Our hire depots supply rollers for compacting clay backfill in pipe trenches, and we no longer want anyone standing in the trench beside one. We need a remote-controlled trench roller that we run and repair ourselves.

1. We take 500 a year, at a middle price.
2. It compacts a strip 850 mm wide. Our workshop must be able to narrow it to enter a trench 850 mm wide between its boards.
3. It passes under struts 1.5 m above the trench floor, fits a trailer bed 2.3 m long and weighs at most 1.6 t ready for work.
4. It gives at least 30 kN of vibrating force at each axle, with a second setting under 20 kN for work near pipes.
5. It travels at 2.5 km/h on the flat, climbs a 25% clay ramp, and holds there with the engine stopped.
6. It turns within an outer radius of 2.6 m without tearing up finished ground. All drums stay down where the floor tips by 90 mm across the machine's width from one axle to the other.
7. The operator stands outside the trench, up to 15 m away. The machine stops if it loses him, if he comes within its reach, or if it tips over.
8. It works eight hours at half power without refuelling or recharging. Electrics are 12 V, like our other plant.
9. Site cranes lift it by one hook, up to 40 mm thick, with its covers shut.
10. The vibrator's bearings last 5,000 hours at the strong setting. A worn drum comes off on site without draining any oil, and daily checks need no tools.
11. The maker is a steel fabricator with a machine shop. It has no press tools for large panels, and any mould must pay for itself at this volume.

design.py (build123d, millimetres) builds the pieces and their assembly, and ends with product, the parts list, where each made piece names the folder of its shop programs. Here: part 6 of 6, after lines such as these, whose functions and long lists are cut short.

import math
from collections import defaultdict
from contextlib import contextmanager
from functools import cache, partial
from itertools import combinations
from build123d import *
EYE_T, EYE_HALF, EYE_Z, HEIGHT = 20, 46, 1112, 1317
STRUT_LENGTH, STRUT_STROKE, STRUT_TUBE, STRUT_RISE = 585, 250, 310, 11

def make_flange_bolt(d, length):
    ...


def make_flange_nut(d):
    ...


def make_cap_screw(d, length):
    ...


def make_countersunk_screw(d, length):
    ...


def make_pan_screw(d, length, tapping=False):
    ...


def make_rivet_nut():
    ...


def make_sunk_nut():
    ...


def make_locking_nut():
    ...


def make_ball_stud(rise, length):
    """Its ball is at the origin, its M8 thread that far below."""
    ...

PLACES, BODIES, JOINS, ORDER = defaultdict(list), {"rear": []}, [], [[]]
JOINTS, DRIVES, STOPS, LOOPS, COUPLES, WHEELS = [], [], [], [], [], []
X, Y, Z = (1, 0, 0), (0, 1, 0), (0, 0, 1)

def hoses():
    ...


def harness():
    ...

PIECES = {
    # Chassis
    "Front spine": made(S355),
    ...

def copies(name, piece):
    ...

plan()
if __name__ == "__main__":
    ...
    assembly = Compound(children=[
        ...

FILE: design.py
        *copies("Hood stud", make_ball_stud(STRUT_RISE, 24)),  # Hood stud
        *copies("Rivet nut", make_rivet_nut()),  # Rivet nut
        *copies("Sunk nut", make_sunk_nut()),  # Sunk nut
        *copies("Bolt M6x20", make_flange_bolt(6, 20)),  # Bolt M6x20
        *copies("Bolt M8x16", make_flange_bolt(8, 16)),  # Bolt M8x16
        *copies("Bolt M8x20", make_flange_bolt(8, 20)),  # Bolt M8x20
        *copies("Bolt M8x25", make_flange_bolt(8, 25)),  # Bolt M8x25
        *copies("Bolt M8x35", make_flange_bolt(8, 35)),  # Bolt M8x35
        *copies("Bolt M8x40", make_flange_bolt(8, 40)),  # Bolt M8x40
        *copies("Bolt M8x90", make_flange_bolt(8, 90)),  # Bolt M8x90
        *copies("Bolt M10x16", make_flange_bolt(10, 16)),  # Bolt M10x16
        *copies("Bolt M10x20", make_flange_bolt(10, 20)),  # Bolt M10x20
        *copies("Bolt M10x25", make_flange_bolt(10, 25)),  # Bolt M10x25
        *copies("Bolt M10x30", make_flange_bolt(10, 30)),  # Bolt M10x30
        *copies("Bolt M10x35", make_flange_bolt(10, 35)),  # Bolt M10x35
        *copies("Bolt M10x45", make_flange_bolt(10, 45)),  # Bolt M10x45
        *copies("Bolt M12x25", make_flange_bolt(12, 25)),  # Bolt M12x25
        *copies("Bolt M12x40", make_flange_bolt(12, 40)),  # Bolt M12x40
        *copies("Bolt M12x60", make_flange_bolt(12, 60)),  # Bolt M12x60
        *copies("Nut M8", make_flange_nut(8)),  # Nut M8
        *copies("Nut M10", make_flange_nut(10)),  # Nut M10
        *copies("Nut M12", make_flange_nut(12)),  # Nut M12
        *copies("Nut M5", make_locking_nut()),  # Nut M5
        *copies("Cap screw M10x35", make_cap_screw(10, 35)),  # Cap screw M10x35
        *copies("Cap screw M12x35", make_cap_screw(12, 35)),  # Cap screw M12x35
        *copies("Cap screw M16x80", make_cap_screw(16, 80)),  # Cap screw M16x80
        *copies("Countersunk screw", make_countersunk_screw(10, 20)),  # Countersunk screw
        *copies("Countersunk screw M6x25", make_countersunk_screw(6, 25)),  # Countersunk screw M6x25
        *copies("Screw M3x6", make_pan_screw(3, 6)),  # Screw M3x6
        *copies("Screw M4x10", make_pan_screw(4, 10)),  # Screw M4x10
        *copies("Screw M5x10", make_pan_screw(5, 10)),  # Screw M5x10
        *copies("Screw M5x12", make_pan_screw(5, 12)),  # Screw M5x12
        *copies("Screw M5x16", make_pan_screw(5, 16)),  # Screw M5x16
        *copies("Screw M5x20", make_pan_screw(5, 20)),  # Screw M5x20
        *copies("Tapping screw 2.9x9.5", make_pan_screw(2.9, 9.5, True)),  # Tapping screw 2.9x9.5
    ])

    product = {
        "name": "Remote-controlled trench roller",
        "yearly": 500,
        "pieces": {name: piece if "bought" in piece else {"folder": name.lower().replace(" ", "_"), **piece} for name, piece in PIECES.items()},
        "bodies": BODIES,
        "joins": JOINS,
        "joints": JOINTS,
        "stops": STOPS,
        "loops": LOOPS,
        "couples": COUPLES,
        "drives": DRIVES,
        "rolls": {"along": Y, "wheels": WHEELS},
        # 12 V battery (60 Ah, 540 A) and alternator (40 A, fuse 60 A): through the pole fuse (250 A) and the master switch, the main lead feeds the starter and the
        #   relay box, which feeds the starter's solenoid, the glow plugs (fuse 50 A) and the fan (17 A, fuse 25 A). The engine block is the earth.
        # 12 V through the console's fuse (40 A) and the key switch: controller 10 A, its outputs 25 A, display, lift pump and the transmitter's charging lead 10 A.
        # 12 V through the stop button and the controller's high-side switch, 12 A: its twelve protected low-side outputs, by the main harness and the relay box, to the
        #   six valves (1.7 A each), both pump solenoids and the engine's run and speed solenoids (1 A each; they share the lead), and the start and glow relays (0.2 A each).
        #   Each output is read back, and one that doesn't obey opens the high-side switch. So does the transmitter's short-range signal. Without this rail the pump centres, the brakes close, the exciters run
        #   down and the engine stops.
        # 5 V from the controller's step-down converter, 0.2 A: both infrared receivers (the front one by the main harness), oil temperature sensor, fuel gauge and tilt switch,
        #   and by the main harness the engine's oil pressure switch and coolant sender. Tilt, low oil pressure or overheating stop the engine until the key is turned off.
        # 12 V from the key switch through a diode and 73 ohms on the controller, 0.14 A: by the main harness to the alternator's D+, to excite it; the same lead reports the charge.
        #   Both of the controller's supplies have a 6.6 kW load dump suppressor, which clamps at 35.5 V.
        # Oil: 330 bar from the travel pump through the flow divider to the four drum motors; its charge pump's 21 bar through the brake valve to their brakes.
        #   The gear pump gives 27.6 l/min: 21 at up to 220 bar through both vibration motors in series, either way round (41 Hz); 6.6 at 67 bar from its priority outlet
        #   through the lock valve to the steering cylinders. It draws straight from the tank, and all its flow returns through the cooler to the filter, whose head so has
        #   17 l/min to spare for the charge pump's 10. The cases of the travel pump, with the brake valve, and of each axle's motors drain by lines of their own, past the filter.
        "cables": hoses() + harness(),
        "order": ORDER[0],
        "show": [
            {"move": {"roll": 500, "oscillation": 0, "engine": 1440, "fan": 1440, "front exciter": 1440, "rear exciter": 1440}, "seconds": 2, "steady": True},
            {"move": {"steering": 38, "oscillation": 0}, "seconds": 1.5},
            {"move": {"steering": -15, "oscillation": 0}, "seconds": 1.5},
            {"move": {"steering": 0, "oscillation": 0}, "seconds": 0.7},
            {"move": {"roll": 0, "engine": 2880, "fan": 2880, "front exciter": 2880, "rear exciter": 2880}, "seconds": 2, "steady": True},
        ],
        "spec": {"grams": 1440000, "size": [None, None, HEIGHT], "volts": 12},
    }
